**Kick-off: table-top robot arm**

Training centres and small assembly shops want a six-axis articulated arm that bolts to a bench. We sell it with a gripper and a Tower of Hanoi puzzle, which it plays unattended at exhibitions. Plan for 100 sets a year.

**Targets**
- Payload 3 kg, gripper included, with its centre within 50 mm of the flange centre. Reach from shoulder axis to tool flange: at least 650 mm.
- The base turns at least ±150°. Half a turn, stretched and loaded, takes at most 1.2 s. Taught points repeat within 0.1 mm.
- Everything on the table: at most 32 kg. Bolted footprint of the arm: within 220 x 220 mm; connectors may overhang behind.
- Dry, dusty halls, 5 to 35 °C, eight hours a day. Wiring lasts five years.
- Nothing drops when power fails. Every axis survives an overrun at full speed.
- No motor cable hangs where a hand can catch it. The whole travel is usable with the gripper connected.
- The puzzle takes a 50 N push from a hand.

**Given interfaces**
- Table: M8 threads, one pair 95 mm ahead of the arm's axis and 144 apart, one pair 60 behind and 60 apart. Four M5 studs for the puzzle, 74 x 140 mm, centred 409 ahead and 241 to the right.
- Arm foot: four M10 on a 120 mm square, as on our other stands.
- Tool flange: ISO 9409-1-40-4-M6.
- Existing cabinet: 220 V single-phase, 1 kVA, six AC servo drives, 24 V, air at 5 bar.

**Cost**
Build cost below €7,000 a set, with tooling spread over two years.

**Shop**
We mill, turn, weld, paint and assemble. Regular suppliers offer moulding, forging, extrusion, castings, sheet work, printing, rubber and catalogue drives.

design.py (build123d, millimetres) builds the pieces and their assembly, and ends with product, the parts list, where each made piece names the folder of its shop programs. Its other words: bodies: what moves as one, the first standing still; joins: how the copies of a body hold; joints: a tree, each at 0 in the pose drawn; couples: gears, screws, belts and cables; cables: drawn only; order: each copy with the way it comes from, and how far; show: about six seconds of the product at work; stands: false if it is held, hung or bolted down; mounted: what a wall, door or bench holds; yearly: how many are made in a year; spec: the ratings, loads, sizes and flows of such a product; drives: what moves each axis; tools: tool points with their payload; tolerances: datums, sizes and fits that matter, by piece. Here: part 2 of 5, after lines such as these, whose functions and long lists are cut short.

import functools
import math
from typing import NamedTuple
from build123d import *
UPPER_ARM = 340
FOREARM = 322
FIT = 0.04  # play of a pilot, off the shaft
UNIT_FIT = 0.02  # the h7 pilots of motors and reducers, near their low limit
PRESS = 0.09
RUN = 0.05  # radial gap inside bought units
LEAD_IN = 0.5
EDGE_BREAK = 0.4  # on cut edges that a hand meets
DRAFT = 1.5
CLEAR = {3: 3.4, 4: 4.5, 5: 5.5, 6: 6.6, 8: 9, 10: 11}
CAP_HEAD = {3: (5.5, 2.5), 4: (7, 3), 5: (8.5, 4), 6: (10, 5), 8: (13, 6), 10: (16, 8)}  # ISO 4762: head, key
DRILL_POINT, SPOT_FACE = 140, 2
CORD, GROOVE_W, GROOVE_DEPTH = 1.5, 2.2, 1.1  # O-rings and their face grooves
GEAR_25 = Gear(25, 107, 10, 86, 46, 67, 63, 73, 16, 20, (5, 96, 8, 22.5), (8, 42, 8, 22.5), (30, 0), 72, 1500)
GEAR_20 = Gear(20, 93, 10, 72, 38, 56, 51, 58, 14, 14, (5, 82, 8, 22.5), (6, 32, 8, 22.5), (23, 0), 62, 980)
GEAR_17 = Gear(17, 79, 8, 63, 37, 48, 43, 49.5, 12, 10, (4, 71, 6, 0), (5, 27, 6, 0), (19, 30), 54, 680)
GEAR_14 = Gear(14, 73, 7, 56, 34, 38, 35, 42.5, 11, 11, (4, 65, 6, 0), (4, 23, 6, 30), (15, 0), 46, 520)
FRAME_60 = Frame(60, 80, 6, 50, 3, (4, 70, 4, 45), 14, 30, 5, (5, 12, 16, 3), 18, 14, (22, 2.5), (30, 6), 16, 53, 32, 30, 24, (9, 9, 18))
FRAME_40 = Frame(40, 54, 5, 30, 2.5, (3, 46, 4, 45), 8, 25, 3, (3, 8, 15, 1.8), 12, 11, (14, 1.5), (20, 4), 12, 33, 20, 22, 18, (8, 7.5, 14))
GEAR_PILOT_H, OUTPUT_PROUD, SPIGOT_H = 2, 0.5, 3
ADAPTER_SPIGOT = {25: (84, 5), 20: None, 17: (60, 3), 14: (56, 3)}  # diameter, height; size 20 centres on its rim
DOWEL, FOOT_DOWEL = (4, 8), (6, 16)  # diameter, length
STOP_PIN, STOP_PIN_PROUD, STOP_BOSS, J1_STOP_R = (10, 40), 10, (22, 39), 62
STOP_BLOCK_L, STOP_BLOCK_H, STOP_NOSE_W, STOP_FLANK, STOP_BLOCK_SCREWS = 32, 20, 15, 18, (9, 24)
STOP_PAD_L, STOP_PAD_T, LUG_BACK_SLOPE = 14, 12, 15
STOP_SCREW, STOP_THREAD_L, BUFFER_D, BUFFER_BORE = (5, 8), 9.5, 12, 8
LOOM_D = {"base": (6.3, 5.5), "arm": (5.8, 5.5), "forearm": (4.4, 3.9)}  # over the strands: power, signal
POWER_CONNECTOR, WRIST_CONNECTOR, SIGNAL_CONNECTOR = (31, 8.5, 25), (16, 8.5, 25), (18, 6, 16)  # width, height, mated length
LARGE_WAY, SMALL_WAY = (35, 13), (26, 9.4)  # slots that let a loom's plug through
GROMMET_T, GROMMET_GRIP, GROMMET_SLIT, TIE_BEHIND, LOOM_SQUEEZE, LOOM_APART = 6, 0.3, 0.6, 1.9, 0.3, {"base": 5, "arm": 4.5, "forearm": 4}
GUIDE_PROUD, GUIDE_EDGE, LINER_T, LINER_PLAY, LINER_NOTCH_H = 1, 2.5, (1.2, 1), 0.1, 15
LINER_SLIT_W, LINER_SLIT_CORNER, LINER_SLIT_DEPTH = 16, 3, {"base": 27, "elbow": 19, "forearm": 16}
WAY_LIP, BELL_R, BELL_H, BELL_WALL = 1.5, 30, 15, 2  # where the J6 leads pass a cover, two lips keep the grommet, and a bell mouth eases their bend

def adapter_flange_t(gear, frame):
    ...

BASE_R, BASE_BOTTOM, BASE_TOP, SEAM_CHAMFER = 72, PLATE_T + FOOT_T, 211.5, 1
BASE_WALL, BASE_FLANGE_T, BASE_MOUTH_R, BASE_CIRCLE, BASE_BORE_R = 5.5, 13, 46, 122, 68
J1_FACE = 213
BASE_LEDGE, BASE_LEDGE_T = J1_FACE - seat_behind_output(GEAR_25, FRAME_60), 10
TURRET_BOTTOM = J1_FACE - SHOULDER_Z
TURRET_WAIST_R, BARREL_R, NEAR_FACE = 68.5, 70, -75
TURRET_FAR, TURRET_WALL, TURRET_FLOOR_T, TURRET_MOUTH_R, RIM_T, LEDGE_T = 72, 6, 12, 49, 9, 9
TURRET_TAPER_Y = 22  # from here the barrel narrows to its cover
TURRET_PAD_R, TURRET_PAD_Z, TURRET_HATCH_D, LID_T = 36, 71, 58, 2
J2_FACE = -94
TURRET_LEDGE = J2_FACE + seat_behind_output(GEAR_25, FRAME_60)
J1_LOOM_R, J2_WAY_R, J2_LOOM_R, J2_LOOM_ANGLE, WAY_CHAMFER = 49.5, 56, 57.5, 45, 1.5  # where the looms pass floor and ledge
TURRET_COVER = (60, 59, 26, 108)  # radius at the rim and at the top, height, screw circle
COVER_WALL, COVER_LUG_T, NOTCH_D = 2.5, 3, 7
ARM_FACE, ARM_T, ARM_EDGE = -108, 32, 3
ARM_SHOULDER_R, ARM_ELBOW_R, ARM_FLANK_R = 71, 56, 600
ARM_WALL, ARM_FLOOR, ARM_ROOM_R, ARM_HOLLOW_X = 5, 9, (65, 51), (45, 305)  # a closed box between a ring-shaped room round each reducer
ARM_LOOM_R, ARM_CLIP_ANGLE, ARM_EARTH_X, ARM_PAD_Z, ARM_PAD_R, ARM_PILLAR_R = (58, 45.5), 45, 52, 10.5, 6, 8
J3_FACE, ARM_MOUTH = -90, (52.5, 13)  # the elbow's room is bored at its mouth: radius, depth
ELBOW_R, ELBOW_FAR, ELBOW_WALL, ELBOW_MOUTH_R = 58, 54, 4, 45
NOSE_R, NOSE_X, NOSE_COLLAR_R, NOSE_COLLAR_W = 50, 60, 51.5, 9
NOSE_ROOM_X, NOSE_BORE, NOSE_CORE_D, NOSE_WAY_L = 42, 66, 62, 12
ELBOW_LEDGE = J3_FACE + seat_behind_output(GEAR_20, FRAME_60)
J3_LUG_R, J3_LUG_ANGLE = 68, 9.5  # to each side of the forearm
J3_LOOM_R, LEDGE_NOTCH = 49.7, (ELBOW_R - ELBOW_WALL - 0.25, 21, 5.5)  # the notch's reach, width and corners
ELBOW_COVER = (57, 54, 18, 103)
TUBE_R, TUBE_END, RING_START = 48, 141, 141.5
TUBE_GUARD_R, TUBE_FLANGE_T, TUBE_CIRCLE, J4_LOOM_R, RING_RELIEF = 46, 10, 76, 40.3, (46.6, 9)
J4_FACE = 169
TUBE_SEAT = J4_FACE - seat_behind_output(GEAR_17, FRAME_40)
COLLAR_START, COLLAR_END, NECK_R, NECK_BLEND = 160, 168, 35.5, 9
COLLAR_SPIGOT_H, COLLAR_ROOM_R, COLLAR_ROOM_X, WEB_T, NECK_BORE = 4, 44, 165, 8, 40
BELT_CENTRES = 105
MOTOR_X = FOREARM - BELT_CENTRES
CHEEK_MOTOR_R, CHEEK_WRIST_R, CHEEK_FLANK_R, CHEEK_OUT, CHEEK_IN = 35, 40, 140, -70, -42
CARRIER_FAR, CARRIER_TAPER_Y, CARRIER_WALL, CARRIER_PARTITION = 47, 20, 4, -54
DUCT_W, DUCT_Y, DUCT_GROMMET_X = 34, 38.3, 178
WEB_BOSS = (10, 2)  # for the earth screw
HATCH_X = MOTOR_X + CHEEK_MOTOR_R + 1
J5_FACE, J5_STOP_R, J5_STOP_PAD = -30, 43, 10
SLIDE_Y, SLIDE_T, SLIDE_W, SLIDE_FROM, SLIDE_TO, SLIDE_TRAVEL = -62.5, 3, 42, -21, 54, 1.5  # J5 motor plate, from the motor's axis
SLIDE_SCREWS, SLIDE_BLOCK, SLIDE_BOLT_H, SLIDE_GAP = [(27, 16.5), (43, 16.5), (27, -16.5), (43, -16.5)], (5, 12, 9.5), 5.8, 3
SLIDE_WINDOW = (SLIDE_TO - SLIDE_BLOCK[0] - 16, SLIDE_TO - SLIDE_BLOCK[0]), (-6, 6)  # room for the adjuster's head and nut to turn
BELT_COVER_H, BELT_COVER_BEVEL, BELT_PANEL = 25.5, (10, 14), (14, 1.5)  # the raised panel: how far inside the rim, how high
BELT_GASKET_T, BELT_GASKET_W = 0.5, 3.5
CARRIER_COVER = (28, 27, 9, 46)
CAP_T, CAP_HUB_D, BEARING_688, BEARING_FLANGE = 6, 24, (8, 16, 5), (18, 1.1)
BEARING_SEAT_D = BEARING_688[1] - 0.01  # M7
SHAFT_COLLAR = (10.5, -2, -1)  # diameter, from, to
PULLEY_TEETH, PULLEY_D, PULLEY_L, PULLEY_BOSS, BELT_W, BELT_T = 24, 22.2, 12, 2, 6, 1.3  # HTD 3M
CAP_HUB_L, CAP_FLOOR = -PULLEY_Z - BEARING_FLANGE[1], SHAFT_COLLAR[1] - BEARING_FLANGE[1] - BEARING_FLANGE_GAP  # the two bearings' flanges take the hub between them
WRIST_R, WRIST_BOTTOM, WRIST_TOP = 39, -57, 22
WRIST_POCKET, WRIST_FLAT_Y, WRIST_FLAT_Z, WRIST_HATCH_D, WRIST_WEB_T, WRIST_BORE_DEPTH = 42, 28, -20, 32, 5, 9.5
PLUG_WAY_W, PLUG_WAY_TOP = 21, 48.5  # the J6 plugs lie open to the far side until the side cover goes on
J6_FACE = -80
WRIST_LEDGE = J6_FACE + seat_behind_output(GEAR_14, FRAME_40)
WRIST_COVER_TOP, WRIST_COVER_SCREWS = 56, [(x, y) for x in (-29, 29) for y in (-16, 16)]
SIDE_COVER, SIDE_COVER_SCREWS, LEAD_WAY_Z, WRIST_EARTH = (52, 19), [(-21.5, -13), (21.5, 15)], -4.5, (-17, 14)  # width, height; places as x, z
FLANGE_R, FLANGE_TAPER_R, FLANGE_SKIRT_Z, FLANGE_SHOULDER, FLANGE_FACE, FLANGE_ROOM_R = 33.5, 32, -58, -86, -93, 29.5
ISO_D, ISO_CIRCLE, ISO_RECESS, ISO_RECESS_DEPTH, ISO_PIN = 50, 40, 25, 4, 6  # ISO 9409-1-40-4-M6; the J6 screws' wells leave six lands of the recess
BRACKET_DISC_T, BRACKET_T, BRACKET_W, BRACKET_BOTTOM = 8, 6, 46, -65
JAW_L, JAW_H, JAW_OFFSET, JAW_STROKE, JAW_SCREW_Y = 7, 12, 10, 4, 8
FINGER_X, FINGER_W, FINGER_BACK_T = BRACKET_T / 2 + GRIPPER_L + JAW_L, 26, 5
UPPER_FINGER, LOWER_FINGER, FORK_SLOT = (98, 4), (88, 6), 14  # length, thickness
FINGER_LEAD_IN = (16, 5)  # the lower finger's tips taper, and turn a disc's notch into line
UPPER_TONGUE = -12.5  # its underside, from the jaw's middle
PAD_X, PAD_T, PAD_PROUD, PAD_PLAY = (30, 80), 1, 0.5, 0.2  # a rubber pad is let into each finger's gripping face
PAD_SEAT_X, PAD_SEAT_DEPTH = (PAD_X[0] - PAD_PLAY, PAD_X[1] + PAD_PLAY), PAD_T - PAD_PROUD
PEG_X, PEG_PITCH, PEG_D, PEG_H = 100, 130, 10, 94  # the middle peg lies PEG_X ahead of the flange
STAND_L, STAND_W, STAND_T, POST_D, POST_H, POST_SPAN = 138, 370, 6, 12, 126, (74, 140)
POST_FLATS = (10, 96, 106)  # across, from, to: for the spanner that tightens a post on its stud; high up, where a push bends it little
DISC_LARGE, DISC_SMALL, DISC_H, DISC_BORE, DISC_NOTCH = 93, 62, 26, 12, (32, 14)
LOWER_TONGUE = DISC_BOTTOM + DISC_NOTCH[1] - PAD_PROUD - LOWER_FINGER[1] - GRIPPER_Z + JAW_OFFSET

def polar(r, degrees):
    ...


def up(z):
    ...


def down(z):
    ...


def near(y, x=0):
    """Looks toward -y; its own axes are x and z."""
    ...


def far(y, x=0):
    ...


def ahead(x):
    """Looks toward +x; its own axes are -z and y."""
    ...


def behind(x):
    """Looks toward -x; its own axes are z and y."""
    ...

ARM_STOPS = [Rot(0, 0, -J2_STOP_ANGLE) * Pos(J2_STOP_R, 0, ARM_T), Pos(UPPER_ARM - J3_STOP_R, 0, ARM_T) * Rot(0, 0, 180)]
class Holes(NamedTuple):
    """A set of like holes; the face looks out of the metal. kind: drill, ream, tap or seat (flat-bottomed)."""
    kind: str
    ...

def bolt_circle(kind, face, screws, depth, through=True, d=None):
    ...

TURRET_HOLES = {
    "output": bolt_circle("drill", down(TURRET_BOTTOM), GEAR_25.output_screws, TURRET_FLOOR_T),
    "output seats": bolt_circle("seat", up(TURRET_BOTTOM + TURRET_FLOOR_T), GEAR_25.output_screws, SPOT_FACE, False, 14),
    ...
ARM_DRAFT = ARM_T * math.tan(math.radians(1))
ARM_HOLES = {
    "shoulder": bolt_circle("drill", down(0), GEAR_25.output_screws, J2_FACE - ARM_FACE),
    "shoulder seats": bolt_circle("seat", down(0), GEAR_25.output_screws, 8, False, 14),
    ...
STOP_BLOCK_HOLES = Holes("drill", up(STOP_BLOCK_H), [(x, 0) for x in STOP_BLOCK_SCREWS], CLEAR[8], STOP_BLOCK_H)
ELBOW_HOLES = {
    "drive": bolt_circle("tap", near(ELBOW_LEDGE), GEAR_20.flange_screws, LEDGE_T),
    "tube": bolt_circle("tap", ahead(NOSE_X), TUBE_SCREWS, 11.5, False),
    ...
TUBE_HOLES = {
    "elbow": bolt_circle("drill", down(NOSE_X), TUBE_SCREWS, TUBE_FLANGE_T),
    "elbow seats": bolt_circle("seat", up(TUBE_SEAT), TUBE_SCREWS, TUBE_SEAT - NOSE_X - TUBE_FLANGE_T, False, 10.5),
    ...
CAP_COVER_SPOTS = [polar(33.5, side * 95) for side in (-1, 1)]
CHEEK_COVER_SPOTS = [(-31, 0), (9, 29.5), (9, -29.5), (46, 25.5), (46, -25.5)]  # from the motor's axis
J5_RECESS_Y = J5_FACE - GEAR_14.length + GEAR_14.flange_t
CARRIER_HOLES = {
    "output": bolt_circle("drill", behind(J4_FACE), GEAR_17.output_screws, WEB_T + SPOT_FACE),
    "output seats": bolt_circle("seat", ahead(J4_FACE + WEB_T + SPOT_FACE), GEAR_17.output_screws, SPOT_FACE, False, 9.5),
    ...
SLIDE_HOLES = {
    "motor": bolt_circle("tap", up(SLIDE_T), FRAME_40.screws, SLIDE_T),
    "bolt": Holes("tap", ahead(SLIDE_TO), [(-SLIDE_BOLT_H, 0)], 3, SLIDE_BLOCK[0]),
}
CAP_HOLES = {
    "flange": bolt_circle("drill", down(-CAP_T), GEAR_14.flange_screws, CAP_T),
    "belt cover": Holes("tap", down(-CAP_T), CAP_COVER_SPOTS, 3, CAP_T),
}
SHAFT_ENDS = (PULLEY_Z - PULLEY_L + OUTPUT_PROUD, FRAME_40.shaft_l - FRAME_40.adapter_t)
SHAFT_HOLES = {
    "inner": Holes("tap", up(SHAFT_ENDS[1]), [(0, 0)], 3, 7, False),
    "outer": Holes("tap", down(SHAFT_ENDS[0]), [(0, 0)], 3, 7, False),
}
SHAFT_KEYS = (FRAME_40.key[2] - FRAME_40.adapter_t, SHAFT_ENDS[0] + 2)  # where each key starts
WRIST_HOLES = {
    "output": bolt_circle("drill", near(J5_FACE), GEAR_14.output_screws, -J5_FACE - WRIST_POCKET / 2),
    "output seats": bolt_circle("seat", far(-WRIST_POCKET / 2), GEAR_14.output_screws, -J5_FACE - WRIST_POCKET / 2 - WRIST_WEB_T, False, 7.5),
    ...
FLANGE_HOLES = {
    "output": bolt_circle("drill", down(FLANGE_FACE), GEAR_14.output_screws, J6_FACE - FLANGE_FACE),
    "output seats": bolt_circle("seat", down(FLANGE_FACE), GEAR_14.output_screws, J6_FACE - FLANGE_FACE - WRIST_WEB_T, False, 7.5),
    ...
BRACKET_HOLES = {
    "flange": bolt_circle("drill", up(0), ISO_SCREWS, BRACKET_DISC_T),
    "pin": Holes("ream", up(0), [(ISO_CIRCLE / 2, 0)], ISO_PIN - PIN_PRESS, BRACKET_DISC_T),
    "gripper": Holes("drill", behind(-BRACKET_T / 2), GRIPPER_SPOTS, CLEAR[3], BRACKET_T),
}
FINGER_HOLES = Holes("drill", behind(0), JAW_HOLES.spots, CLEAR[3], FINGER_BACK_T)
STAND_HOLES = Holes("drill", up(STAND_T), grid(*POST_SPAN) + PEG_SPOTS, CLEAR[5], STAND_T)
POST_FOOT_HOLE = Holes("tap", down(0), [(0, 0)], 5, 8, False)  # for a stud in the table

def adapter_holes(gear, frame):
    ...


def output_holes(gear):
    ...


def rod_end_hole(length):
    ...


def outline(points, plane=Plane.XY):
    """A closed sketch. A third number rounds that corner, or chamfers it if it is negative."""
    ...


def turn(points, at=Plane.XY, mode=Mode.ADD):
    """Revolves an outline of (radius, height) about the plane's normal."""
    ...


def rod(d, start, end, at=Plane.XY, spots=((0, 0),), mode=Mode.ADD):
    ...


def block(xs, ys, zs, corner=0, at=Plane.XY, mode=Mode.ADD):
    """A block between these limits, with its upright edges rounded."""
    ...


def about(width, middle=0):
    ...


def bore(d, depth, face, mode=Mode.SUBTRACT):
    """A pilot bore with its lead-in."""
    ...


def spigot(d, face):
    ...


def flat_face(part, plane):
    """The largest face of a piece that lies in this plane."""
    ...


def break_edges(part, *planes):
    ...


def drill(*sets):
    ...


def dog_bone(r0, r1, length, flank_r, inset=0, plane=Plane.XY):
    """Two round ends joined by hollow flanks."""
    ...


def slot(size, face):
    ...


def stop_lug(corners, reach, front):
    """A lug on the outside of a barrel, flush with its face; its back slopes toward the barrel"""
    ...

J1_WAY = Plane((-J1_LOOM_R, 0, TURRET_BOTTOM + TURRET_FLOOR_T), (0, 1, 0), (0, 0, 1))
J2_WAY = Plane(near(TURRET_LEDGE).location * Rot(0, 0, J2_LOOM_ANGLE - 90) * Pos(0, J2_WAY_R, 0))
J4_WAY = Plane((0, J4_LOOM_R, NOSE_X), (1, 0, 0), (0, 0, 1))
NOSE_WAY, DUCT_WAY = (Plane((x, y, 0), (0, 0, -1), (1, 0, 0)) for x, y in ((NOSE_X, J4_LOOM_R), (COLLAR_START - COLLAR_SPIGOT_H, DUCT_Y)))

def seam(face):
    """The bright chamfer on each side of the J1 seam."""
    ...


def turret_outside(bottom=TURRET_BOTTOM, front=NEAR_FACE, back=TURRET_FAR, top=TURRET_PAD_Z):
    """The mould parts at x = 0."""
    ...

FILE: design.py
def turret_room(stock=0):
    """What the core leaves free; stock: for boring the liner's seat"""
    r, ledge_bore, rim = BARREL_R - TURRET_WALL, ADAPTER_SPIGOT[25][0] / 2, TURRET_FAR - RIM_T
    floor = TURRET_BOTTOM + TURRET_FLOOR_T
    with BuildPart() as room:
        turn([(0, floor), (BASE_R - TURRET_WALL - 0.5, floor, 5), (TURRET_WAIST_R - TURRET_WALL - 1, -25), (0, -25)])
        block(about(200), (TURRET_LEDGE, TURRET_LEDGE + LEDGE_T), about(200), mode=Mode.SUBTRACT)
        fillet([e for e in room.edges(Select.NEW) if e.center().Z < -26], 2)
        turn([(0, NEAR_FACE - 10), (r - stock, NEAR_FACE - 10), (r - stock, TURRET_LEDGE), (ledge_bore, TURRET_LEDGE), (ledge_bore, TURRET_LEDGE + LEDGE_T),
              (r, TURRET_LEDGE + LEDGE_T, 2), (r, TURRET_TAPER_Y, 140), (TURRET_COVER[0] - TURRET_WALL + 1, rim, 3), (TURRET_MOUTH_R, rim), (TURRET_MOUTH_R, TURRET_FAR + 10), (0, TURRET_FAR + 10)], far(0))
        rod(TURRET_HATCH_D, 48, TURRET_PAD_Z + 10)
        rod(STOP_BOSS[0], TURRET_BOTTOM, TURRET_BOTTOM + STOP_BOSS[1], spots=[(J1_STOP_R, 0)], mode=Mode.SUBTRACT)
    return room.part


def make_turret():
    with BuildPart(mode=Mode.PRIVATE) as rim:
        extrude(flat_face(turret_outside(), near(NEAR_FACE)), -1)
        break_edges(rim.part, near(NEAR_FACE))
    with BuildPart() as turret:
        add(turret_outside(front=NEAR_FACE + 1))
        add(rim.part)
        add(turret_room(), mode=Mode.SUBTRACT)
        break_edges(turret.part, far(TURRET_FAR), up(TURRET_PAD_Z))
        extrude(slot(LARGE_WAY, J1_WAY.offset(1)), -TURRET_FLOOR_T - 1, mode=Mode.SUBTRACT)
        extrude(slot(LARGE_WAY, J2_WAY), -LEDGE_T - 2, mode=Mode.SUBTRACT)
        chamfer(turret.faces().sort_by(Axis.Z)[0].inner_wires().edges(), WAY_CHAMFER)
        seam(down(TURRET_BOTTOM))
        spigot(GEAR_25.centre_d, down(TURRET_BOTTOM))
        bore(2 * (BARREL_R - TURRET_WALL), 1, near(NEAR_FACE))
        bore(ADAPTER_SPIGOT[25][0], LEDGE_T, near(TURRET_LEDGE))
        drill(*TURRET_HOLES.values())
    return turret.part


def make_turret_lid():
    with BuildPart() as lid:
        rod(2 * TURRET_PAD_R + 1, 0, LID_T)
        rod(CLEAR[3], 0, LID_T, spots=TURRET_HOLES["lid"].spots, mode=Mode.SUBTRACT)
    return lid.part


def screw_notches(spots, height, inside):
    """Wells for the screws of a cover, each in a boss of its own."""
    with BuildPart(mode=Mode.PRIVATE) as room:
        add(inside)
        rod(NOTCH_D + 4, 0, height, spots=spots, mode=Mode.SUBTRACT)
    add(room.part, mode=Mode.SUBTRACT)
    rod(NOTCH_D, COVER_LUG_T, height, spots=spots, mode=Mode.SUBTRACT)
    rod(CLEAR[3], 0, COVER_LUG_T, spots=spots, mode=Mode.SUBTRACT)


def open_notches(spots, angles, height):
    """Opens each well toward the rim."""
    for (x, y), angle in zip(spots, angles):
        block((0, 12), about(NOTCH_D - 0.2), (COVER_LUG_T, height), at=Plane(Pos(x, y) * Rot(0, 0, angle)), mode=Mode.SUBTRACT)


def round_cover(sizes, spots):
    rim_r, top_r, height, _ = sizes
    edge = height / 3
    with BuildPart(mode=Mode.PRIVATE) as inside:
        turn([(0, 0), (rim_r - COVER_WALL, 0), (top_r - COVER_WALL, height - COVER_WALL, edge - COVER_WALL + 1), (0, height - COVER_WALL)])
        for x, y in spots:
            block((0, 12), about(NOTCH_D + 3.8), (0, height), at=Plane(Pos(x, y) * Rot(0, 0, math.degrees(math.atan2(y, x)))), mode=Mode.SUBTRACT)
    turn([(0, 0), (rim_r, 0), (top_r, height, edge), (0, height)])
    screw_notches(spots, height, inside.part)
    open_notches(spots, [math.degrees(math.atan2(y, x)) for x, y in spots], height)


def make_turret_cover():
    with BuildPart() as cover:
        round_cover(TURRET_COVER, TURRET_HOLES["cover"].spots)
    return cover.part


# ================================================================ Upper arm
ARM_BONE = (ARM_SHOULDER_R, ARM_ELBOW_R, UPPER_ARM, ARM_FLANK_R)
ARM_HUBS = ((0, GEAR_25, J2_FACE - ARM_FACE), (UPPER_ARM, GEAR_20, J3_FACE - ARM_FACE))


def arm_hollow():
    """What the core leaves free; the stop blocks' screws go into pillars between its two skins"""
    first, last = STOP_BLOCK_SCREWS
    pillar = about(last - first + 2 * ARM_PILLAR_R, (first + last) / 2)
    with BuildPart() as hollow:
        with BuildSketch(up(ARM_WALL)) as sketch:
            add(dog_bone(*ARM_BONE, ARM_WALL + ARM_DRAFT))
            for place, ys in zip(ARM_STOPS, ((-ARM_SHOULDER_R, ARM_PILLAR_R), about(2 * ARM_PILLAR_R))):
                add(outline([(pillar[i], ys[k], ARM_PILLAR_R - 1) for i, k in ((0, 0), (1, 0), (1, 1), (0, 1))], Plane(place).offset(-ARM_T)), mode=Mode.SUBTRACT)
            with Locations((sum(ARM_HOLLOW_X) / 2, 0)):
                Rectangle(ARM_HOLLOW_X[1] - ARM_HOLLOW_X[0], 2 * ARM_SHOULDER_R, mode=Mode.INTERSECT)
            fillet(sketch.vertices().filter_by(lambda v: abs(v.Y) > 40), 4)
        extrude(amount=ARM_T - 2 * ARM_WALL)
        fillet([*hollow.edges().group_by(Axis.Z)[0], *hollow.edges().group_by(Axis.Z)[-1]], 2)
    return hollow.part


def arm_room(x, r):
    """The room round a reducer, in which the looms roll"""
    floor = r - (ARM_T - ARM_FLOOR) * math.tan(math.radians(DRAFT))
    with BuildPart() as room:
        turn([(0, ARM_FLOOR), (floor, ARM_FLOOR, 2), (r, ARM_T), (0, ARM_T)], Plane((x, 0, 0)))
    return room.part


def boss(x, y, r, top, floor=ARM_FLOOR):
    """It stands on a floor, with draft and a rounded root."""
    crown, root = r - (top - floor) * math.tan(math.radians(DRAFT)), min(2, top - floor)
    turn([(0, 1), (r + 2.2, 1), (r + 2.2, floor), (r, floor, root), (crown, top), (0, top)], Plane((x, y, 0)))


def arm_casting(on_hubs=0, on_pads=0):
    """The mould parts where the rounded edge ends. on_hubs, on_pads: stock for machining."""
    with BuildPart() as arm:
        extrude(dog_bone(*ARM_BONE), ARM_T, taper=1)
        fillet(arm.edges().group_by(Axis.Z)[0], ARM_EDGE)
        add(arm_hollow(), mode=Mode.SUBTRACT)
        for (x, gear, top), r in zip(ARM_HUBS, ARM_ROOM_R):
            boss(x, 0, r + 1, ARM_FLOOR, ARM_WALL)
            add(arm_room(x, r), mode=Mode.SUBTRACT)
            boss(x, 0, gear.output_d / 2 - 1, top + on_hubs)
        for x, y in ARM_HOLES["clips"].spots + ARM_HOLES["earth"].spots:
            boss(x, y, ARM_PAD_R, ARM_PAD_Z + on_pads)
    return arm.part


def make_upper_arm():
    with BuildPart() as arm:
        add(arm_casting())
        break_edges(arm.part, up(ARM_T))
        bore(2 * ARM_MOUTH[0], ARM_MOUTH[1], Plane((UPPER_ARM, 0, ARM_T)))
        for x, gear, top in ARM_HUBS:
            spigot(gear.centre_d, Plane((x, 0, top)))
        drill(*ARM_HOLES.values())
        chamfer(flat_face(arm.part, down(0)).inner_wires().edges(), EDGE_BREAK)
    return arm.part


STOP_HEEL = Vector(0, STOP_NOSE_W / 2) + Vector(polar(STOP_PAD_L, STOP_FLANK))


def make_stop_block():
    side = [(0, STOP_NOSE_W / 2), (STOP_HEEL.X, STOP_HEEL.Y), (STOP_BLOCK_L, STOP_HEEL.Y, 4)]
    with BuildPart() as stop:
        extrude(outline(side + [(x, -y, *edge) for x, y, *edge in side[::-1]]), STOP_BLOCK_H, dir=(0, 0, 1))
        drill(STOP_BLOCK_HOLES)
    return stop.part


# ================================================================ Elbow and forearm
def elbow_outside(front=NEAR_FACE, back=ELBOW_FAR, nose=NOSE_X):
    """The mould parts at z = 0."""
    with BuildPart() as outside:
        rod(2 * ELBOW_R, front, back, far(0))
        collar = NOSE_X - NOSE_COLLAR_W
        turn([(0, 0), (NOSE_R, 0), (NOSE_R, collar - 1.5, 2), (NOSE_COLLAR_R, collar, 1.5), (NOSE_COLLAR_R, NOSE_X - 1.5, 1.5), (NOSE_R, NOSE_X), *([(NOSE_R - 0.1, nose)] if nose > NOSE_X else []), (0, nose)], ahead(0))
        add(stop_lug([(0, 0), (*polar(J3_LUG_R, -J3_LUG_ANGLE), 1), (J3_LUG_R, 0), (*polar(J3_LUG_R, J3_LUG_ANGLE), 1)], J3_LUG_R, front))
    return outside.part


def elbow_window(stock=0):
    """The way through the ledge for the motor, its plugs and the looms; it is milled"""
    (reach, width, corner), side = LEDGE_NOTCH, FRAME_60.width + 2 - 2 * stock
    with BuildSketch(near(ELBOW_LEDGE)) as sketch:
        RectangleRounded(side, side, corner)
        with Locations((-reach / 2, 0)):
            RectangleRounded(reach - 2 * stock, width - 2 * stock, corner - stock)
    return sketch.sketch


def elbow_room(stock=0):
    """What the core leaves free; stock: for milling the liner's seat and the window"""
    r, rim, ledge = ELBOW_R - ELBOW_WALL, ELBOW_FAR - RIM_T, ELBOW_LEDGE - SPIGOT_H
    with BuildPart() as room:
        turn([(0, 0), (NOSE_R - 5, 0), (NOSE_R - 5, NOSE_ROOM_X, 4), (0, NOSE_ROOM_X)], ahead(0))
        rod(NOSE_CORE_D, 0, NOSE_X + 10, ahead(0))
        block(about(200), (-100, ELBOW_LEDGE + LEDGE_T), about(200), mode=Mode.SUBTRACT)
        rod(2 * (r - stock), NEAR_FACE - 10, ledge - stock, far(0))
        turn([(0, ELBOW_LEDGE + LEDGE_T), (r, ELBOW_LEDGE + LEDGE_T, 2), (r, rim, 3), (ELBOW_MOUTH_R, rim), (ELBOW_MOUTH_R, ELBOW_FAR + 10), (0, ELBOW_FAR + 10)], far(0))
        extrude(elbow_window(stock), LEDGE_T + 1, both=True)
    return room.part


def make_elbow_housing():
    with BuildPart() as elbow:
        add(elbow_outside())
        add(elbow_room(), mode=Mode.SUBTRACT)
        break_edges(elbow.part, near(NEAR_FACE), far(ELBOW_FAR))
        extrude(slot(SMALL_WAY, NOSE_WAY), -NOSE_WAY_L, mode=Mode.SUBTRACT)
        bore(2 * (ELBOW_R - ELBOW_WALL), 1, near(NEAR_FACE))
        bore(GEAR_20.flange_d, SPIGOT_H, near(ELBOW_LEDGE - SPIGOT_H))
        bore(NOSE_BORE, SPIGOT_H + 0.5, ahead(NOSE_X))
        drill(*ELBOW_HOLES.values())
    return elbow.part


def make_elbow_cover():
    with BuildPart() as cover:
        round_cover(ELBOW_COVER, ELBOW_HOLES["cover"].spots)
    return cover.part


TUBE_SECTION = [(ADAPTER_SPIGOT[17][0] / 2, NOSE_X - SPIGOT_H), ((NOSE_BORE - FIT) / 2, NOSE_X - SPIGOT_H, -LEAD_IN), ((NOSE_BORE - FIT) / 2, NOSE_X), (TUBE_R, NOSE_X, -LEAD_IN),
                (TUBE_R, TUBE_END, -LEAD_IN), (TUBE_GUARD_R, TUBE_END, -LEAD_IN), (TUBE_GUARD_R, TUBE_SEAT), (ADAPTER_SPIGOT[17][0] / 2, TUBE_SEAT, -LEAD_IN)]
TUBE_ROOM = (NOSE_X + TUBE_FLANGE_T + 1, TUBE_SEAT - 13)  # hollowed between its two flanges
RING_SECTION = [(RING_RELIEF[0], RING_START, -0.3), (TUBE_R, RING_START, -LEAD_IN), (TUBE_R, COLLAR_START), (TUBE_GUARD_R, COLLAR_START, -LEAD_IN),
                (TUBE_GUARD_R, RING_START + RING_RELIEF[1] + 2), (RING_RELIEF[0], RING_START + RING_RELIEF[1])]  # relieved round the liner


def make_forearm_tube():
    with BuildPart() as tube:
        turn(TUBE_SECTION)
        rod(2 * TUBE_GUARD_R, *TUBE_ROOM, mode=Mode.SUBTRACT)
        extrude(slot(SMALL_WAY, J4_WAY), TUBE_SEAT - NOSE_X, mode=Mode.SUBTRACT)
        drill(*TUBE_HOLES.values())
    return tube.part


def make_forearm_ring():
    with BuildPart() as guard:
        turn(RING_SECTION)
    return guard.part


# ================================================================ Wrist carrier
CHEEK_BONE = (CHEEK_MOTOR_R, CHEEK_WRIST_R, BELT_CENTRES, CHEEK_FLANK_R)


def carrier_cheek(out):
    """Its inner face has draft to both sides of the parting."""
    edge = CHEEK_WRIST_R + 1
    lean = CHEEK_IN - edge * math.tan(math.radians(1.1))
    with BuildPart() as cheek:
        extrude(dog_bone(*CHEEK_BONE, plane=far(out, MOTOR_X)), CHEEK_IN - out)
        extrude(outline([(-edge, out), (edge, out), (edge, lean), (0, CHEEK_IN), (-edge, lean)], ahead(0)), 2 * FOREARM, dir=(1, 0, 0), mode=Mode.INTERSECT)
    return cheek.part


def carrier_outside(start=COLLAR_START, out=CHEEK_OUT, back=CARRIER_FAR):
    """The mould parts at z = 0."""
    with BuildPart() as outside:
        turn([(0, start), (TUBE_R, start), (TUBE_R, COLLAR_END, 2), (NECK_R, COLLAR_END + 1.5, NECK_BLEND), (NECK_R, MOTOR_X - 12), (NECK_R - 3, MOTOR_X), (0, MOTOR_X)], ahead(0))
        turn([(0, CHEEK_IN - 2), (CHEEK_MOTOR_R, CHEEK_IN - 2), (CHEEK_MOTOR_R, CARRIER_TAPER_Y, 30), (CARRIER_COVER[0], CARRIER_FAR - 1), (CARRIER_COVER[0], back), (0, back)], far(0, MOTOR_X))
        add(carrier_cheek(out))
        block(about(DUCT_W), (10, TUBE_R - 1), (COLLAR_END - 2, MOTOR_X - 14), 12, ahead(0))  # the loom's duct
        rod(NECK_BORE + 9, MOTOR_X, HATCH_X, ahead(0))
        rod(BUFFER_D + 2, CHEEK_IN - 2, CHEEK_IN + J5_STOP_PAD, far(0, FOREARM - J5_STOP_R))
    return outside.part


def carrier_window(stock=0):
    """The way for the J5 motor and its plugs, with room to slide; it is milled"""
    with BuildSketch(near(SLIDE_Y, MOTOR_X)) as sketch:
        RectangleRounded(SLIDE_W + 2 * SLIDE_TRAVEL - 2 * stock, SLIDE_W + 1 - 2 * stock, 5.5 - stock)
        with Locations((10, 0)):
            RectangleRounded(SLIDE_W - 1 - 2 * stock, 20 - 2 * stock, 4.5 - stock)
    return sketch.sketch


def carrier_room(stock=0):
    """What the core leaves free; stock: for milling the window"""
    r = CHEEK_MOTOR_R - CARRIER_WALL
    with BuildPart() as room:
        turn([(0, CARRIER_PARTITION), (r, CARRIER_PARTITION, 3), (r, CARRIER_TAPER_Y, 26), (CARRIER_COVER[0] - CARRIER_WALL, CARRIER_FAR - 1),
              (CARRIER_COVER[0] - CARRIER_WALL, CARRIER_FAR + 10), (0, CARRIER_FAR + 10)], far(0, MOTOR_X))
        for side in (-1, 1):
            block(about(9), about(16, side * (CARRIER_COVER[3] / 2 + 3.5)), (-RIM_T - 2, 10), 4.4, far(CARRIER_FAR, MOTOR_X), Mode.SUBTRACT)
        rod(NECK_BORE, J4_FACE + WEB_T + SPOT_FACE, HATCH_X + 10, ahead(0))
        rod(WEB_BOSS[0], 0, WEB_BOSS[1], ahead(J4_FACE + WEB_T + SPOT_FACE), mode=Mode.SUBTRACT)
        extrude(carrier_window(stock), CARRIER_PARTITION - SLIDE_Y + 4, both=True)
    return room.part


SLIDE_RECESS = ((SLIDE_FROM - SLIDE_TRAVEL - 1, SLIDE_TO + SLIDE_GAP), about(SLIDE_W + 1))
COLLAR_SPIGOT_R = TUBE_GUARD_R + PRESS / 2
DUCT_DEPTH = 40


def make_wrist_carrier():
    start = COLLAR_START - COLLAR_SPIGOT_H
    with BuildPart() as carrier:
        add(carrier_outside())
        turn([(0, start), (COLLAR_SPIGOT_R, start, -LEAD_IN), (COLLAR_SPIGOT_R, COLLAR_START), (0, COLLAR_START)], ahead(0))
        add(carrier_room(), mode=Mode.SUBTRACT)
        bore(2 * COLLAR_ROOM_R, COLLAR_ROOM_X - start, behind(start))
        rod(GEAR_17.body_d + 1.5, start, J4_FACE, ahead(0), mode=Mode.SUBTRACT)
        spigot(GEAR_17.centre_d, behind(J4_FACE))
        extrude(slot(SMALL_WAY, DUCT_WAY), DUCT_DEPTH, mode=Mode.SUBTRACT)
        block(*SLIDE_RECESS, (0, SLIDE_Y - CHEEK_OUT), 5.5, near(SLIDE_Y, MOTOR_X), Mode.SUBTRACT)
        rod(GEAR_14.flange_d + 1, CHEEK_OUT, J5_RECESS_Y, far(0, FOREARM), mode=Mode.SUBTRACT)
        bore(GEAR_14.body_d, CHEEK_IN - J5_RECESS_Y, near(J5_RECESS_Y, FOREARM))
        drill(*CARRIER_HOLES.values())
    return carrier.part


BELT_COVER_SPOTS = CHEEK_COVER_SPOTS + [(BELT_CENTRES + x, y) for x, y in CAP_COVER_SPOTS]


def belt_shell(inset):
    top = BELT_COVER_H - BELT_PANEL[1] - inset
    with BuildPart() as shell:
        extrude(dog_bone(*CHEEK_BONE, inset), top - BELT_COVER_BEVEL[1])
        extrude(shell.faces().sort_by(Axis.Z)[-1], BELT_COVER_BEVEL[1], taper=math.degrees(math.atan2(*BELT_COVER_BEVEL)))
        fillet(shell.edges().group_by(Axis.Z)[-1], 4.5 - inset)
        fillet(shell.edges().filter_by_position(Axis.Z, top - BELT_COVER_BEVEL[1] - 0.01, top - BELT_COVER_BEVEL[1] + 0.01), 14 - inset)
        extrude(dog_bone(*CHEEK_BONE, BELT_PANEL[0] + inset, up(top)), BELT_PANEL[1], taper=30)
    return shell.part


def make_belt_cover():
    angles = [180 if y == 0 else math.copysign(90, y) for _, y in BELT_COVER_SPOTS]
    with BuildPart(mode=Mode.PRIVATE) as inside:
        add(belt_shell(COVER_WALL))
        for (x, y), angle in zip(BELT_COVER_SPOTS, angles):
            block((0, 12), about(NOTCH_D + 3.8), (0, BELT_COVER_H), at=Plane(Pos(x, y) * Rot(0, 0, angle)), mode=Mode.SUBTRACT)
    with BuildPart() as cover:
        add(belt_shell(0))
        screw_notches(BELT_COVER_SPOTS, BELT_COVER_H, inside.part)
        open_notches(BELT_COVER_SPOTS, angles, BELT_COVER_H)
    return cover.part


def make_belt_gasket():
    with BuildPart() as gasket:
        extrude(dog_bone(*CHEEK_BONE), BELT_GASKET_T)
        extrude(dog_bone(*CHEEK_BONE, BELT_GASKET_W), BELT_GASKET_T, mode=Mode.SUBTRACT)
        rod(NOTCH_D + 1, 0, BELT_GASKET_T, spots=BELT_COVER_SPOTS)
        extrude(dog_bone(*CHEEK_BONE, 0.2), BELT_GASKET_T, mode=Mode.INTERSECT)
        rod(CLEAR[3], 0, BELT_GASKET_T, spots=BELT_COVER_SPOTS, mode=Mode.SUBTRACT)
    return gasket.part


def cover_way(face):
    """The way of the J6 leads through a cover: a slot that passes their plugs, a groove for its grommet, and a bell mouth"""
    (length, width), depth = SMALL_WAY, GROMMET_T + 2 * WAY_LIP
    flare = [(BELL_H * k / 3, BELL_R - math.sqrt(BELL_R ** 2 - (BELL_H * k / 3) ** 2)) for k in range(4)]
    throat = (length - 2 * WAY_LIP, width)
    extrude(slot((length + 2 * BELL_WALL, width + 2 * BELL_WALL), face), -depth)
    for wall, mode in ((BELL_WALL, Mode.ADD), (0, Mode.SUBTRACT)):
        loft([slot([size + 2 * (wider + wall) for size in throat], face.offset(height)) for height, wider in flare], mode=mode)
    extrude(slot(throat, face), -depth, mode=Mode.SUBTRACT)
    extrude(slot(SMALL_WAY, face.offset(-WAY_LIP)), -GROMMET_T, mode=Mode.SUBTRACT)


CARRIER_WAY = Plane((13.5, 0, CARRIER_COVER[2] + 3.5), (0, 1, 0), (0, 0, 1))


def make_carrier_cover():
    with BuildPart() as cover:
        round_cover(CARRIER_COVER, CARRIER_HOLES["cover"].spots)
        cover_way(CARRIER_WAY)
    return cover.part

def slide_slots():
    with BuildSketch() as sketch:
        with Locations(*SLIDE_SCREWS):
            SlotCenterToCenter(2 * SLIDE_TRAVEL, CLEAR[3])
    return sketch.sketch


def make_motor_plate():
    with BuildPart() as plate:
        block((SLIDE_FROM, SLIDE_TO), about(SLIDE_W), (0, SLIDE_T), 5)
        block((SLIDE_TO - SLIDE_BLOCK[0], SLIDE_TO), about(SLIDE_BLOCK[1]), (SLIDE_T, SLIDE_BLOCK[2]))
        rod(FRAME_40.pilot_d, 0, SLIDE_T, mode=Mode.SUBTRACT)
        extrude(slide_slots(), SLIDE_T, mode=Mode.SUBTRACT)
        block(*SLIDE_WINDOW, (0, SLIDE_T), 3.5, mode=Mode.SUBTRACT)
        drill(*SLIDE_HOLES.values())
    return plate.part


CAP_SECTION = [(BEARING_SEAT_D / 2, CAP_FLOOR, -0.3), (GEAR_14.pilot_d / 2, CAP_FLOOR), (GEAR_14.pilot_d / 2, 0, -LEAD_IN), (GEAR_14.flange_d / 2, 0, -LEAD_IN),
               (GEAR_14.flange_d / 2, -CAP_T, -LEAD_IN), (CAP_HUB_D / 2, -CAP_T, 1), (CAP_HUB_D / 2, -CAP_HUB_L, -LEAD_IN), (BEARING_SEAT_D / 2, -CAP_HUB_L, -0.3)]
SHAFT_R = (FRAME_40.shaft_d - 0.01) / 2
SHAFT_SECTION = [(0, SHAFT_ENDS[0]), (SHAFT_R, SHAFT_ENDS[0], -LEAD_IN), (SHAFT_R, SHAFT_COLLAR[1]), (SHAFT_COLLAR[0] / 2, SHAFT_COLLAR[1]),
                 (SHAFT_COLLAR[0] / 2, SHAFT_COLLAR[2]), (SHAFT_R, SHAFT_COLLAR[2]), (SHAFT_R, SHAFT_ENDS[1], -LEAD_IN), (0, SHAFT_ENDS[1])]


def make_input_cap():
    with BuildPart() as cap:
        turn(CAP_SECTION)
        drill(*CAP_HOLES.values())
    return cap.part


def key_sketch(frame, start):
    """A round-ended key, seen from the floor of its seat on the +x side: DIN 6885 A on the 14 shaft, and 3 wide on the 8 shaft, as 40 frame motors have it."""
    width, length, _, depth = frame.key
    with BuildSketch(ahead(frame.shaft_d / 2 - depth)) as sketch:
        with Locations((-start - length / 2, 0)):
            SlotOverall(length, width)
    return sketch.sketch


def make_input_shaft():
    with BuildPart() as shaft:
        turn(SHAFT_SECTION)
        for start in SHAFT_KEYS:
            extrude(key_sketch(FRAME_40, start), FRAME_40.key[0], mode=Mode.SUBTRACT)
        drill(*SHAFT_HOLES.values())
    return shaft.part


# ================================================================ Wrist body and tool flange
# The adapter's pilot bore runs on past the J6 motor's flange
WRIST_SECTION = [(0, WRIST_LEDGE + WRIST_BORE_DEPTH), (ADAPTER_SPIGOT[14][0] / 2, WRIST_LEDGE + WRIST_BORE_DEPTH), (ADAPTER_SPIGOT[14][0] / 2, WRIST_LEDGE, -LEAD_IN),
                 (GEAR_14.flange_d / 2 + 0.5, WRIST_LEDGE), (GEAR_14.flange_d / 2 + 0.5, WRIST_BOTTOM), (WRIST_R, WRIST_BOTTOM, -LEAD_IN), (WRIST_R, WRIST_TOP, -LEAD_IN), (0, WRIST_TOP)]
FLANGE_SECTION = [(0, FLANGE_SKIRT_Z), (FLANGE_R, FLANGE_SKIRT_Z, -LEAD_IN), (FLANGE_TAPER_R, FLANGE_SHOULDER, 2), (ISO_D / 2, FLANGE_SHOULDER, 1), (ISO_D / 2, FLANGE_FACE, -LEAD_IN),
                  (ISO_RECESS / 2, FLANGE_FACE, -LEAD_IN), (ISO_RECESS / 2, FLANGE_FACE + ISO_RECESS_DEPTH), (0, FLANGE_FACE + ISO_RECESS_DEPTH)]
WRIST_SIDE_D = GEAR_14.body_d + 1


def wrist_pocket():
    """Room for the J6 motor and its plugs"""
    with BuildSketch(up(WRIST_TOP)) as sketch:
        RectangleRounded(WRIST_POCKET, WRIST_POCKET, 6.5)
        with Locations((0, 12)):
            RectangleRounded(PLUG_WAY_W, 39, 6.5)
    return sketch.sketch


def make_wrist_body():
    with BuildPart() as body:
        turn(WRIST_SECTION)
        extrude(wrist_pocket(), WRIST_LEDGE - WRIST_TOP, mode=Mode.SUBTRACT)
        rod(WRIST_SIDE_D, 0, WRIST_R + J5_FACE, near(J5_FACE), mode=Mode.SUBTRACT)
        spigot(GEAR_14.centre_d, near(J5_FACE))
        block(about(2 * WRIST_R), (WRIST_FLAT_Y, WRIST_R), (WRIST_FLAT_Z, WRIST_TOP), mode=Mode.SUBTRACT)
        rod(WRIST_HATCH_D, 0, WRIST_R, far(0), mode=Mode.SUBTRACT)
        drill(*WRIST_HOLES.values())
    return body.part


def make_wrist_cover():
    """A hood over the J6 motor; it is open at the far side, where the motor's plugs are mated."""
    xs, ys = (-WRIST_POCKET / 2 - COVER_WALL, 32), about(WRIST_POCKET + 2 * COVER_WALL)
    with BuildPart() as cover:
        block(xs, ys, (WRIST_TOP, WRIST_COVER_TOP), 8)
        fillet(cover.edges().group_by(Axis.Z)[-1], 4)
        block(about(PLUG_WAY_W + 2 * COVER_WALL), (0, WRIST_FLAT_Y), (WRIST_TOP, PLUG_WAY_TOP + COVER_WALL))  # round the plugs
        block((-33.5, 33.5), about(42), (WRIST_TOP, WRIST_TOP + COVER_LUG_T), 4.5)
        block((xs[0] + COVER_WALL, 23), (ys[0] + COVER_WALL, ys[1] - COVER_WALL), (WRIST_TOP, WRIST_COVER_TOP - COVER_WALL), 5.5, mode=Mode.SUBTRACT)
        block((10, xs[1] - COVER_WALL), about(20), (WRIST_TOP, WRIST_COVER_TOP - COVER_WALL), 2, mode=Mode.SUBTRACT)
        block(about(PLUG_WAY_W), (0, WRIST_FLAT_Y), (WRIST_TOP, PLUG_WAY_TOP), mode=Mode.SUBTRACT)
        for x, y in WRIST_COVER_SCREWS:
            if x > 0:
                block((x - NOTCH_D / 2, x + 9), sorted((y - math.copysign(NOTCH_D / 2, y), y + math.copysign(19, y))), (WRIST_TOP + COVER_LUG_T, WRIST_COVER_TOP), 3, mode=Mode.SUBTRACT)
        rod(CLEAR[3], WRIST_TOP, WRIST_TOP + COVER_LUG_T, spots=WRIST_COVER_SCREWS, mode=Mode.SUBTRACT)
    return cover.part


WRIST_WAY = Plane((0, -LEAD_WAY_Z, SIDE_COVER[1]), (-1, 0, 0), (0, 0, 1))


def make_side_cover():
    """It closes the wrist's far side, and takes the J6 leads in on the J5 axis, where they only twist. Its y points down"""
    (width, height), ys, spots = SIDE_COVER, (0.3 - WRIST_TOP, -WRIST_FLAT_Z - 0.3), WRIST_HOLES["side cover"].spots
    angles = [0 if x > 0 else 180 for x, _ in spots]
    with BuildPart(mode=Mode.PRIVATE) as inside:
        block(about(width - 2 * COVER_WALL), (ys[0] + COVER_WALL, ys[1] - COVER_WALL), (0, height - COVER_WALL), 2)
        for (x, y), angle in zip(spots, angles):
            block((0, 12), about(NOTCH_D + 3.8), (0, height), at=Plane(Pos(x, y) * Rot(0, 0, angle)), mode=Mode.SUBTRACT)
    with BuildPart() as cover:
        block(about(width), ys, (0, height), 3)
        fillet(cover.edges().group_by(Axis.Z)[-1], 2)
        block(about(PLUG_WAY_W + 2 * COVER_WALL), (-PLUG_WAY_TOP - COVER_WALL, 0), (0, 1 + COVER_WALL), 1)
        block(about(PLUG_WAY_W), (-PLUG_WAY_TOP, 0), (0, 1), mode=Mode.SUBTRACT)
        screw_notches(spots, height, inside.part)
        open_notches(spots, angles, height)
        cover_way(WRIST_WAY)
    return cover.part


def make_tool_flange():
    with BuildPart() as flange:
        turn(FLANGE_SECTION)
        rod(2 * FLANGE_ROOM_R, J6_FACE, FLANGE_SKIRT_Z, mode=Mode.SUBTRACT)
        spigot(GEAR_14.centre_d, up(J6_FACE))
        drill(*FLANGE_HOLES.values())
    return flange.part


# ================================================================ Parts of each drive
def adapter_section(gear, frame):
    t, flange_t, rim = frame.adapter_t, adapter_flange_t(gear, frame), (gear.flange_d - FIT) / 2
    recess, pilot, seal_r = -GEAR_PILOT_H - 0.5, frame.pilot_h + 0.5 - t, frame.seal[0] / 2
    step = ADAPTER_SPIGOT[gear.size]
    back = [((step[0] - FIT) / 2, -flange_t), ((step[0] - FIT) / 2, -t, -LEAD_IN)] if step else []
    return [(seal_r - 2, recess), (gear.pilot_d / 2, recess), (gear.pilot_d / 2, 0, -LEAD_IN), (rim, 0, -LEAD_IN), (rim, -flange_t, -LEAD_IN), *back,
            (frame.pilot_d / 2, -t, -LEAD_IN), (frame.pilot_d / 2, pilot), (seal_r, pilot, -LEAD_IN), (seal_r, pilot + frame.seal[1]), (seal_r - 2, pilot + frame.seal[1])]


def ring_groove(ring_d, face):
    middle = (ring_d + CORD) / 2
    turn([(middle - GROOVE_W / 2, 0), (middle + GROOVE_W / 2, 0), (middle + GROOVE_W / 2, -GROOVE_DEPTH), (middle - GROOVE_W / 2, -GROOVE_DEPTH)], face, Mode.SUBTRACT)


def make_adapter(gear, frame):
    with BuildPart() as adapter:
        turn(adapter_section(gear, frame))
        ring_groove(frame.ring_d, down(-frame.adapter_t))
        drill(*adapter_holes(gear, frame).values())
    return adapter.part


def bush_section(bore_d, d, length, edge=0.3):
    return [(bore_d / 2, 0), (d / 2, 0, -edge), (d / 2, length, -edge), (bore_d / 2, length)]


def sleeve_section(frame, length=None):
    return bush_section(frame.shaft_d, frame.sleeve_d, length or frame.hub_start - frame.pilot_h)


def washer_section(frame):
    return bush_section(CLEAR[frame.end_screw], *frame.washer, 0)


PULLEY_SPACER_L = FRAME_40.shaft_l + OUTPUT_PROUD - PULLEY_L - FRAME_40.pilot_h


def make_bush(section):
    with BuildPart() as bush:
        turn(section)
    return bush.part


def make_adapter_25():
    return make_adapter(GEAR_25, FRAME_60)


def make_adapter_20():
    return make_adapter(GEAR_20, FRAME_60)


def make_adapter_17():
    return make_adapter(GEAR_17, FRAME_40)


def make_adapter_14():
    return make_adapter(GEAR_14, FRAME_40)


def make_large_sleeve():
    return make_bush(sleeve_section(FRAME_60))


def make_small_sleeve():
    return make_bush(sleeve_section(FRAME_40))


def make_pulley_spacer():
    return make_bush(sleeve_section(FRAME_40, PULLEY_SPACER_L))


def make_large_end_washer():
    return make_bush(washer_section(FRAME_60))


def make_small_end_washer():
    return make_bush(washer_section(FRAME_40))


# ================================================================ Loom guides, liners and grommets
def make_loom_guide(gear):
    """A smooth rim round a reducer's screw heads, past which the looms roll; the screws go in and out through its wells."""
    thread, circle, count, first = gear.flange_screws
    head, height = CAP_HEAD[thread][0], thread + GUIDE_PROUD
    inner, outer = gear.body_d / 2 + 0.5, (circle + head) / 2 + 1.25
    with BuildPart() as guide:
        turn([(inner, 0), (outer, 0), (outer, height, GUIDE_EDGE), (inner, height)])
        with BuildSketch():
            with PolarLocations((circle - head) / 2, count, first):
                SlotCenterToCenter(head, head + 0.5)
        extrude(amount=height, mode=Mode.SUBTRACT)
    return guide.part


def make_loom_guide_25():
    return make_loom_guide(GEAR_25)


def make_loom_guide_20():
    return make_loom_guide(GEAR_20)


def make_loom_guide_17():
    return make_loom_guide(GEAR_17)


def make_liner(seat_r, seat_top, inside, wall, way=None, slit=None):
    """A nylon sleeve that guides the rolling looms from outside, and bridges the joint's seam. It is glued in its bore up to seat_top, and the drive passes through it.

    inside: its inner face, as radii and heights along the joint. way: the angle and width of a notch that lets the plugs out of their way.
    slit: the angle and depth of a gap in a narrow mouth, through which the looms are bent aside while the drive passes."""
    (foot_r, foot), *rest = inside
    slope = next((r1 - r0) / (h1 - h0) for (r0, h0), (r1, h1) in zip(inside, rest) if h1 > seat_top)
    beyond = [(r + wall, h) for r, h in rest if h > seat_top]
    shoulder = (beyond[0][0] - slope * (beyond[0][1] - seat_top - 1), seat_top + 1)
    seat = [(seat_r - LINER_PLAY, foot, -0.2), (seat_r - LINER_PLAY, seat_top)]
    with BuildPart() as liner:
        turn([*seat, shoulder, *beyond[:-1], (*beyond[-1], wall / 4), (*rest[-1], wall / 2), *[(r, h, 10) for r, h in rest[-2::-1]], (foot_r, foot)])
        if way:
            block((0, seat_r), about(way[1]), (foot, foot + LINER_NOTCH_H), at=Plane(Rot(0, 0, way[0])), mode=Mode.SUBTRACT)
        if slit:
            mouth = Plane((0, 0, rest[-1][1]), (0, 0, 1), (*polar(1, slit[0]), 0))
            block(about(2 * slit[1]), about(LINER_SLIT_W), (0, seat_r), LINER_SLIT_CORNER, mouth, Mode.SUBTRACT)
    return liner.part


def make_base_liner():
    """It narrows to a fence, which parts the looms from the track of the stop pin."""
    return make_liner(BASE_BORE_R, BASE_LEDGE + 11, [(66.7, BASE_LEDGE), (66.7, 160), (54.8, 205), (54.8, J1_FACE - 0.7)], LINER_T[0], (180, LARGE_WAY[0]), (180, LINER_SLIT_DEPTH["base"]))


def make_turret_liner():
    return make_liner(BARREL_R - TURRET_WALL, -NEAR_FACE - 2, [(61.4, -TURRET_LEDGE), (61.4, 89)], LINER_T[0], (J2_LOOM_ANGLE, LARGE_WAY[0]))


def make_elbow_liner():
    return make_liner(ELBOW_R - ELBOW_WALL, 67, [(52.9, SPIGOT_H - ELBOW_LEDGE), (52.9, 67), (48.2, 88)], LINER_T[1], slit=(180, LINER_SLIT_DEPTH["elbow"]))


def make_forearm_liner():
    return make_liner(TUBE_GUARD_R, 143, [(44.9, TUBE_SEAT), (44.9, 143), (41.5, 160)], LINER_T[1], (90, WRIST_CONNECTOR[0] + 2), (90, LINER_SLIT_DEPTH["forearm"]))


def make_grommet(sketch, stretch, y=0):
    """It is pressed into a way once the plugs have passed, and pulls out again; the looms go in through its slits. The power loom lies toward +x."""
    with BuildPart() as grommet:
        extrude(offset(sketch, GROMMET_GRIP, mode=Mode.PRIVATE), GROMMET_T, dir=(0, 0, 1))
        for d, side in zip(LOOM_D[stretch], (1, -1)):
            x = side * LOOM_APART[stretch]
            rod(d - LOOM_SQUEEZE, 0, GROMMET_T, spots=[(x, y)], mode=Mode.SUBTRACT)
            block(about(GROMMET_SLIT, x), (y - 10, y), (0, GROMMET_T), mode=Mode.SUBTRACT)
    return grommet.part


def make_floor_grommet():
    return make_grommet(slot(LARGE_WAY, Plane.XY), "base")


def make_ledge_grommet():
    return make_grommet(slot(LARGE_WAY, Plane.XY), "arm", J2_LOOM_R - J2_WAY_R)


def make_elbow_grommet():
    reach, width, corner = LEDGE_NOTCH
    inner, outer = FRAME_60.width / 2 + FRAME_60.plug[0] + 2 - J3_LOOM_R, reach - J3_LOOM_R
    return make_grommet(outline([(-width / 2, inner, 1), (width / 2, inner, 1), (width / 2, outer, corner), (-width / 2, outer, corner)]), "arm")


def make_forearm_grommet():
    return make_grommet(slot(SMALL_WAY, Plane.XY), "forearm")


# ================================================================ Gripper and puzzle
BRACKET_SECTION = [(0, SPIGOT_H), ((ISO_RECESS - FIT) / 2, SPIGOT_H, -LEAD_IN), ((ISO_RECESS - FIT) / 2, 0), (ISO_D / 2, 0, -LEAD_IN), (ISO_D / 2, BRACKET_BOTTOM), (0, BRACKET_BOTTOM)]
FORK_ROOT = PEG_X - FINGER_X - FORK_SLOT
PAD_SEATS = (down(UPPER_TONGUE + PAD_SEAT_DEPTH), up(LOWER_TONGUE + LOWER_FINGER[1] - PAD_SEAT_DEPTH))  # their floors: upper finger, lower finger


def make_gripper_bracket():
    with BuildPart() as bracket:
        turn([*BRACKET_SECTION[:4], (ISO_D / 2, -BRACKET_DISC_T), (0, -BRACKET_DISC_T)])
        block(about(BRACKET_T), about(BRACKET_W), (BRACKET_BOTTOM, -BRACKET_DISC_T))
        drill(*BRACKET_HOLES.values())
    return bracket.part


def prongs(xs, zs):
    block(xs, about(FINGER_W), zs)
    block((FORK_ROOT, xs[1] + 10), about(FORK_SLOT), zs, 6, mode=Mode.SUBTRACT)


def taper_tips(underside, thickness):
    tip, (length, width) = LOWER_FINGER[0], FINGER_LEAD_IN
    for side in (-1, 1):
        wedge = [(tip - length, side * FINGER_W / 2), (tip, side * FINGER_W / 2), (tip, side * (FINGER_W / 2 - width))]
        extrude(outline(wedge, up(underside)), thickness, dir=(0, 0, 1), mode=Mode.SUBTRACT)


def finger(length, thickness, underside, top, pad_seat):
    block((0, FINGER_BACK_T), about(FINGER_W), (underside, top))
    prongs((0, length), (underside, underside + thickness))
    block(PAD_SEAT_X, about(FINGER_W), (0, PAD_SEAT_DEPTH), at=pad_seat, mode=Mode.SUBTRACT)
    drill(FINGER_HOLES)


def make_upper_finger():
    with BuildPart() as fork:
        finger(*UPPER_FINGER, UPPER_TONGUE, JAW_H / 2, PAD_SEATS[0])
    return fork.part


def make_lower_finger():
    with BuildPart() as fork:
        finger(*LOWER_FINGER, LOWER_TONGUE, JAW_H / 2 - 1, PAD_SEATS[1])
        taper_tips(LOWER_TONGUE, LOWER_FINGER[1])
    return fork.part


def make_finger_pad():
    with BuildPart() as pad:
        prongs(PAD_X, (0, PAD_T))
        taper_tips(0, PAD_T)
    return pad.part


def stand_blank():
    with BuildPart() as blank:
        block(about(STAND_L), about(STAND_W), (0, STAND_T), 4)
        drill(STAND_HOLES)
    return blank.part


def make_stand_plate():
    with BuildPart() as plate:
        add(stand_blank())
        chamfer([edge for face in plate.faces().filter_by(Plane.XY) for edge in face.outer_wire().edges()], EDGE_BREAK)
    return plate.part


def rod_section(d, length):
    return [(0, 0), (d / 2, 0, -1), (d / 2, length, -0.3), (0, length)]


def make_stand_post():
    with BuildPart() as post:
        turn(rod_section(POST_D, POST_H))
        for side in (-1, 1):
            block(about(2 * POST_D), about(POST_D, side * (POST_D + POST_FLATS[0]) / 2), POST_FLATS[1:], mode=Mode.SUBTRACT)
        drill(rod_end_hole(POST_H), POST_FOOT_HOLE)
    return post.part


def make_stand_peg():
    with BuildPart() as peg:
        turn(rod_section(PEG_D, PEG_H))
        drill(rod_end_hole(PEG_H))
    return peg.part


def disc_section(d):
    return [(DISC_BORE / 2, 0), (d / 2, 0, -1), (d / 2, DISC_H, -1), (DISC_BORE / 2, DISC_H, -1)]


def make_disc(d):
    with BuildPart() as disc:
        turn(disc_section(d))
        block(about(2 * d), about(DISC_NOTCH[0]), (0, DISC_NOTCH[1]), mode=Mode.SUBTRACT)
    return disc.part


def make_large_disc():
    return make_disc(DISC_LARGE)


def make_small_disc():
    return make_disc(DISC_SMALL)


# ================================================================ Bought: reducers and motors
def roller_section(gear, gap=0):
    """The crossed rollers of the output bearing, as one ring."""
    r, z, half = gear.output_d / 2, gear.length - gear.output_t / 2, gear.size / 6 + gap
    return [(r - half, z), (r, z - half), (r + half, z), (r, z + half)]


@functools.cache
def make_reducer_housing(gear):
    """Circular spline and outer race."""
    spline, race, front = gear.cup_d / 2 + RUN, gear.output_d / 2 + RUN, gear.length - OUTPUT_PROUD
    pilot, body = (gear.pilot_d - UNIT_FIT) / 2, (gear.body_d - FIT) / 2
    with BuildPart() as housing:
        turn([(spline, -GEAR_PILOT_H), (pilot, -GEAR_PILOT_H, -0.3), (pilot, 0), (gear.flange_d / 2, 0, -LEAD_IN), (gear.flange_d / 2, gear.flange_t, -LEAD_IN), (body, gear.flange_t),
              (body, front, -LEAD_IN), (race, front), (race, gear.flange_t + 1), (spline, gear.flange_t - 1)])
        turn(roller_section(gear), mode=Mode.SUBTRACT)
        ring_groove(gear.ring_d, down(0))
        drill(bolt_circle("drill", up(gear.flange_t), gear.flange_screws, gear.flange_t))
    return housing.part


@functools.cache
def make_reducer_rollers(gear):
    with BuildPart() as rollers:
        turn(roller_section(gear))
    return rollers.part


@functools.cache
def make_reducer_output(gear):
    """Flexspline cup and inner race."""
    cup, floor, centre = gear.cup_d / 2, gear.length - gear.output_t, gear.length - SPIGOT_H - 2
    with BuildPart() as output:
        turn([(cup - 0.8, 0), (cup, 0), (cup, floor), (gear.output_d / 2, floor), (gear.output_d / 2, gear.length, -0.3), (gear.centre_d / 2, gear.length, -0.3),
              (gear.centre_d / 2, centre), (0, centre), (0, floor), (cup - 0.8, floor)])
        turn(roller_section(gear, RUN), mode=Mode.SUBTRACT)
        drill(output_holes(gear), Holes("ream", up(gear.length), [polar(*gear.output_pin)], DOWEL[0], DOWEL[1] / 2 + 0.5, False))
    return output.part


def keyed_bore(frame, start, end):
    width, _, _, depth = frame.key
    rod(frame.shaft_d, start, end, mode=Mode.SUBTRACT)
    block((0, frame.shaft_d / 2 - depth + width + 0.2), about(width), (start, end), mode=Mode.SUBTRACT)
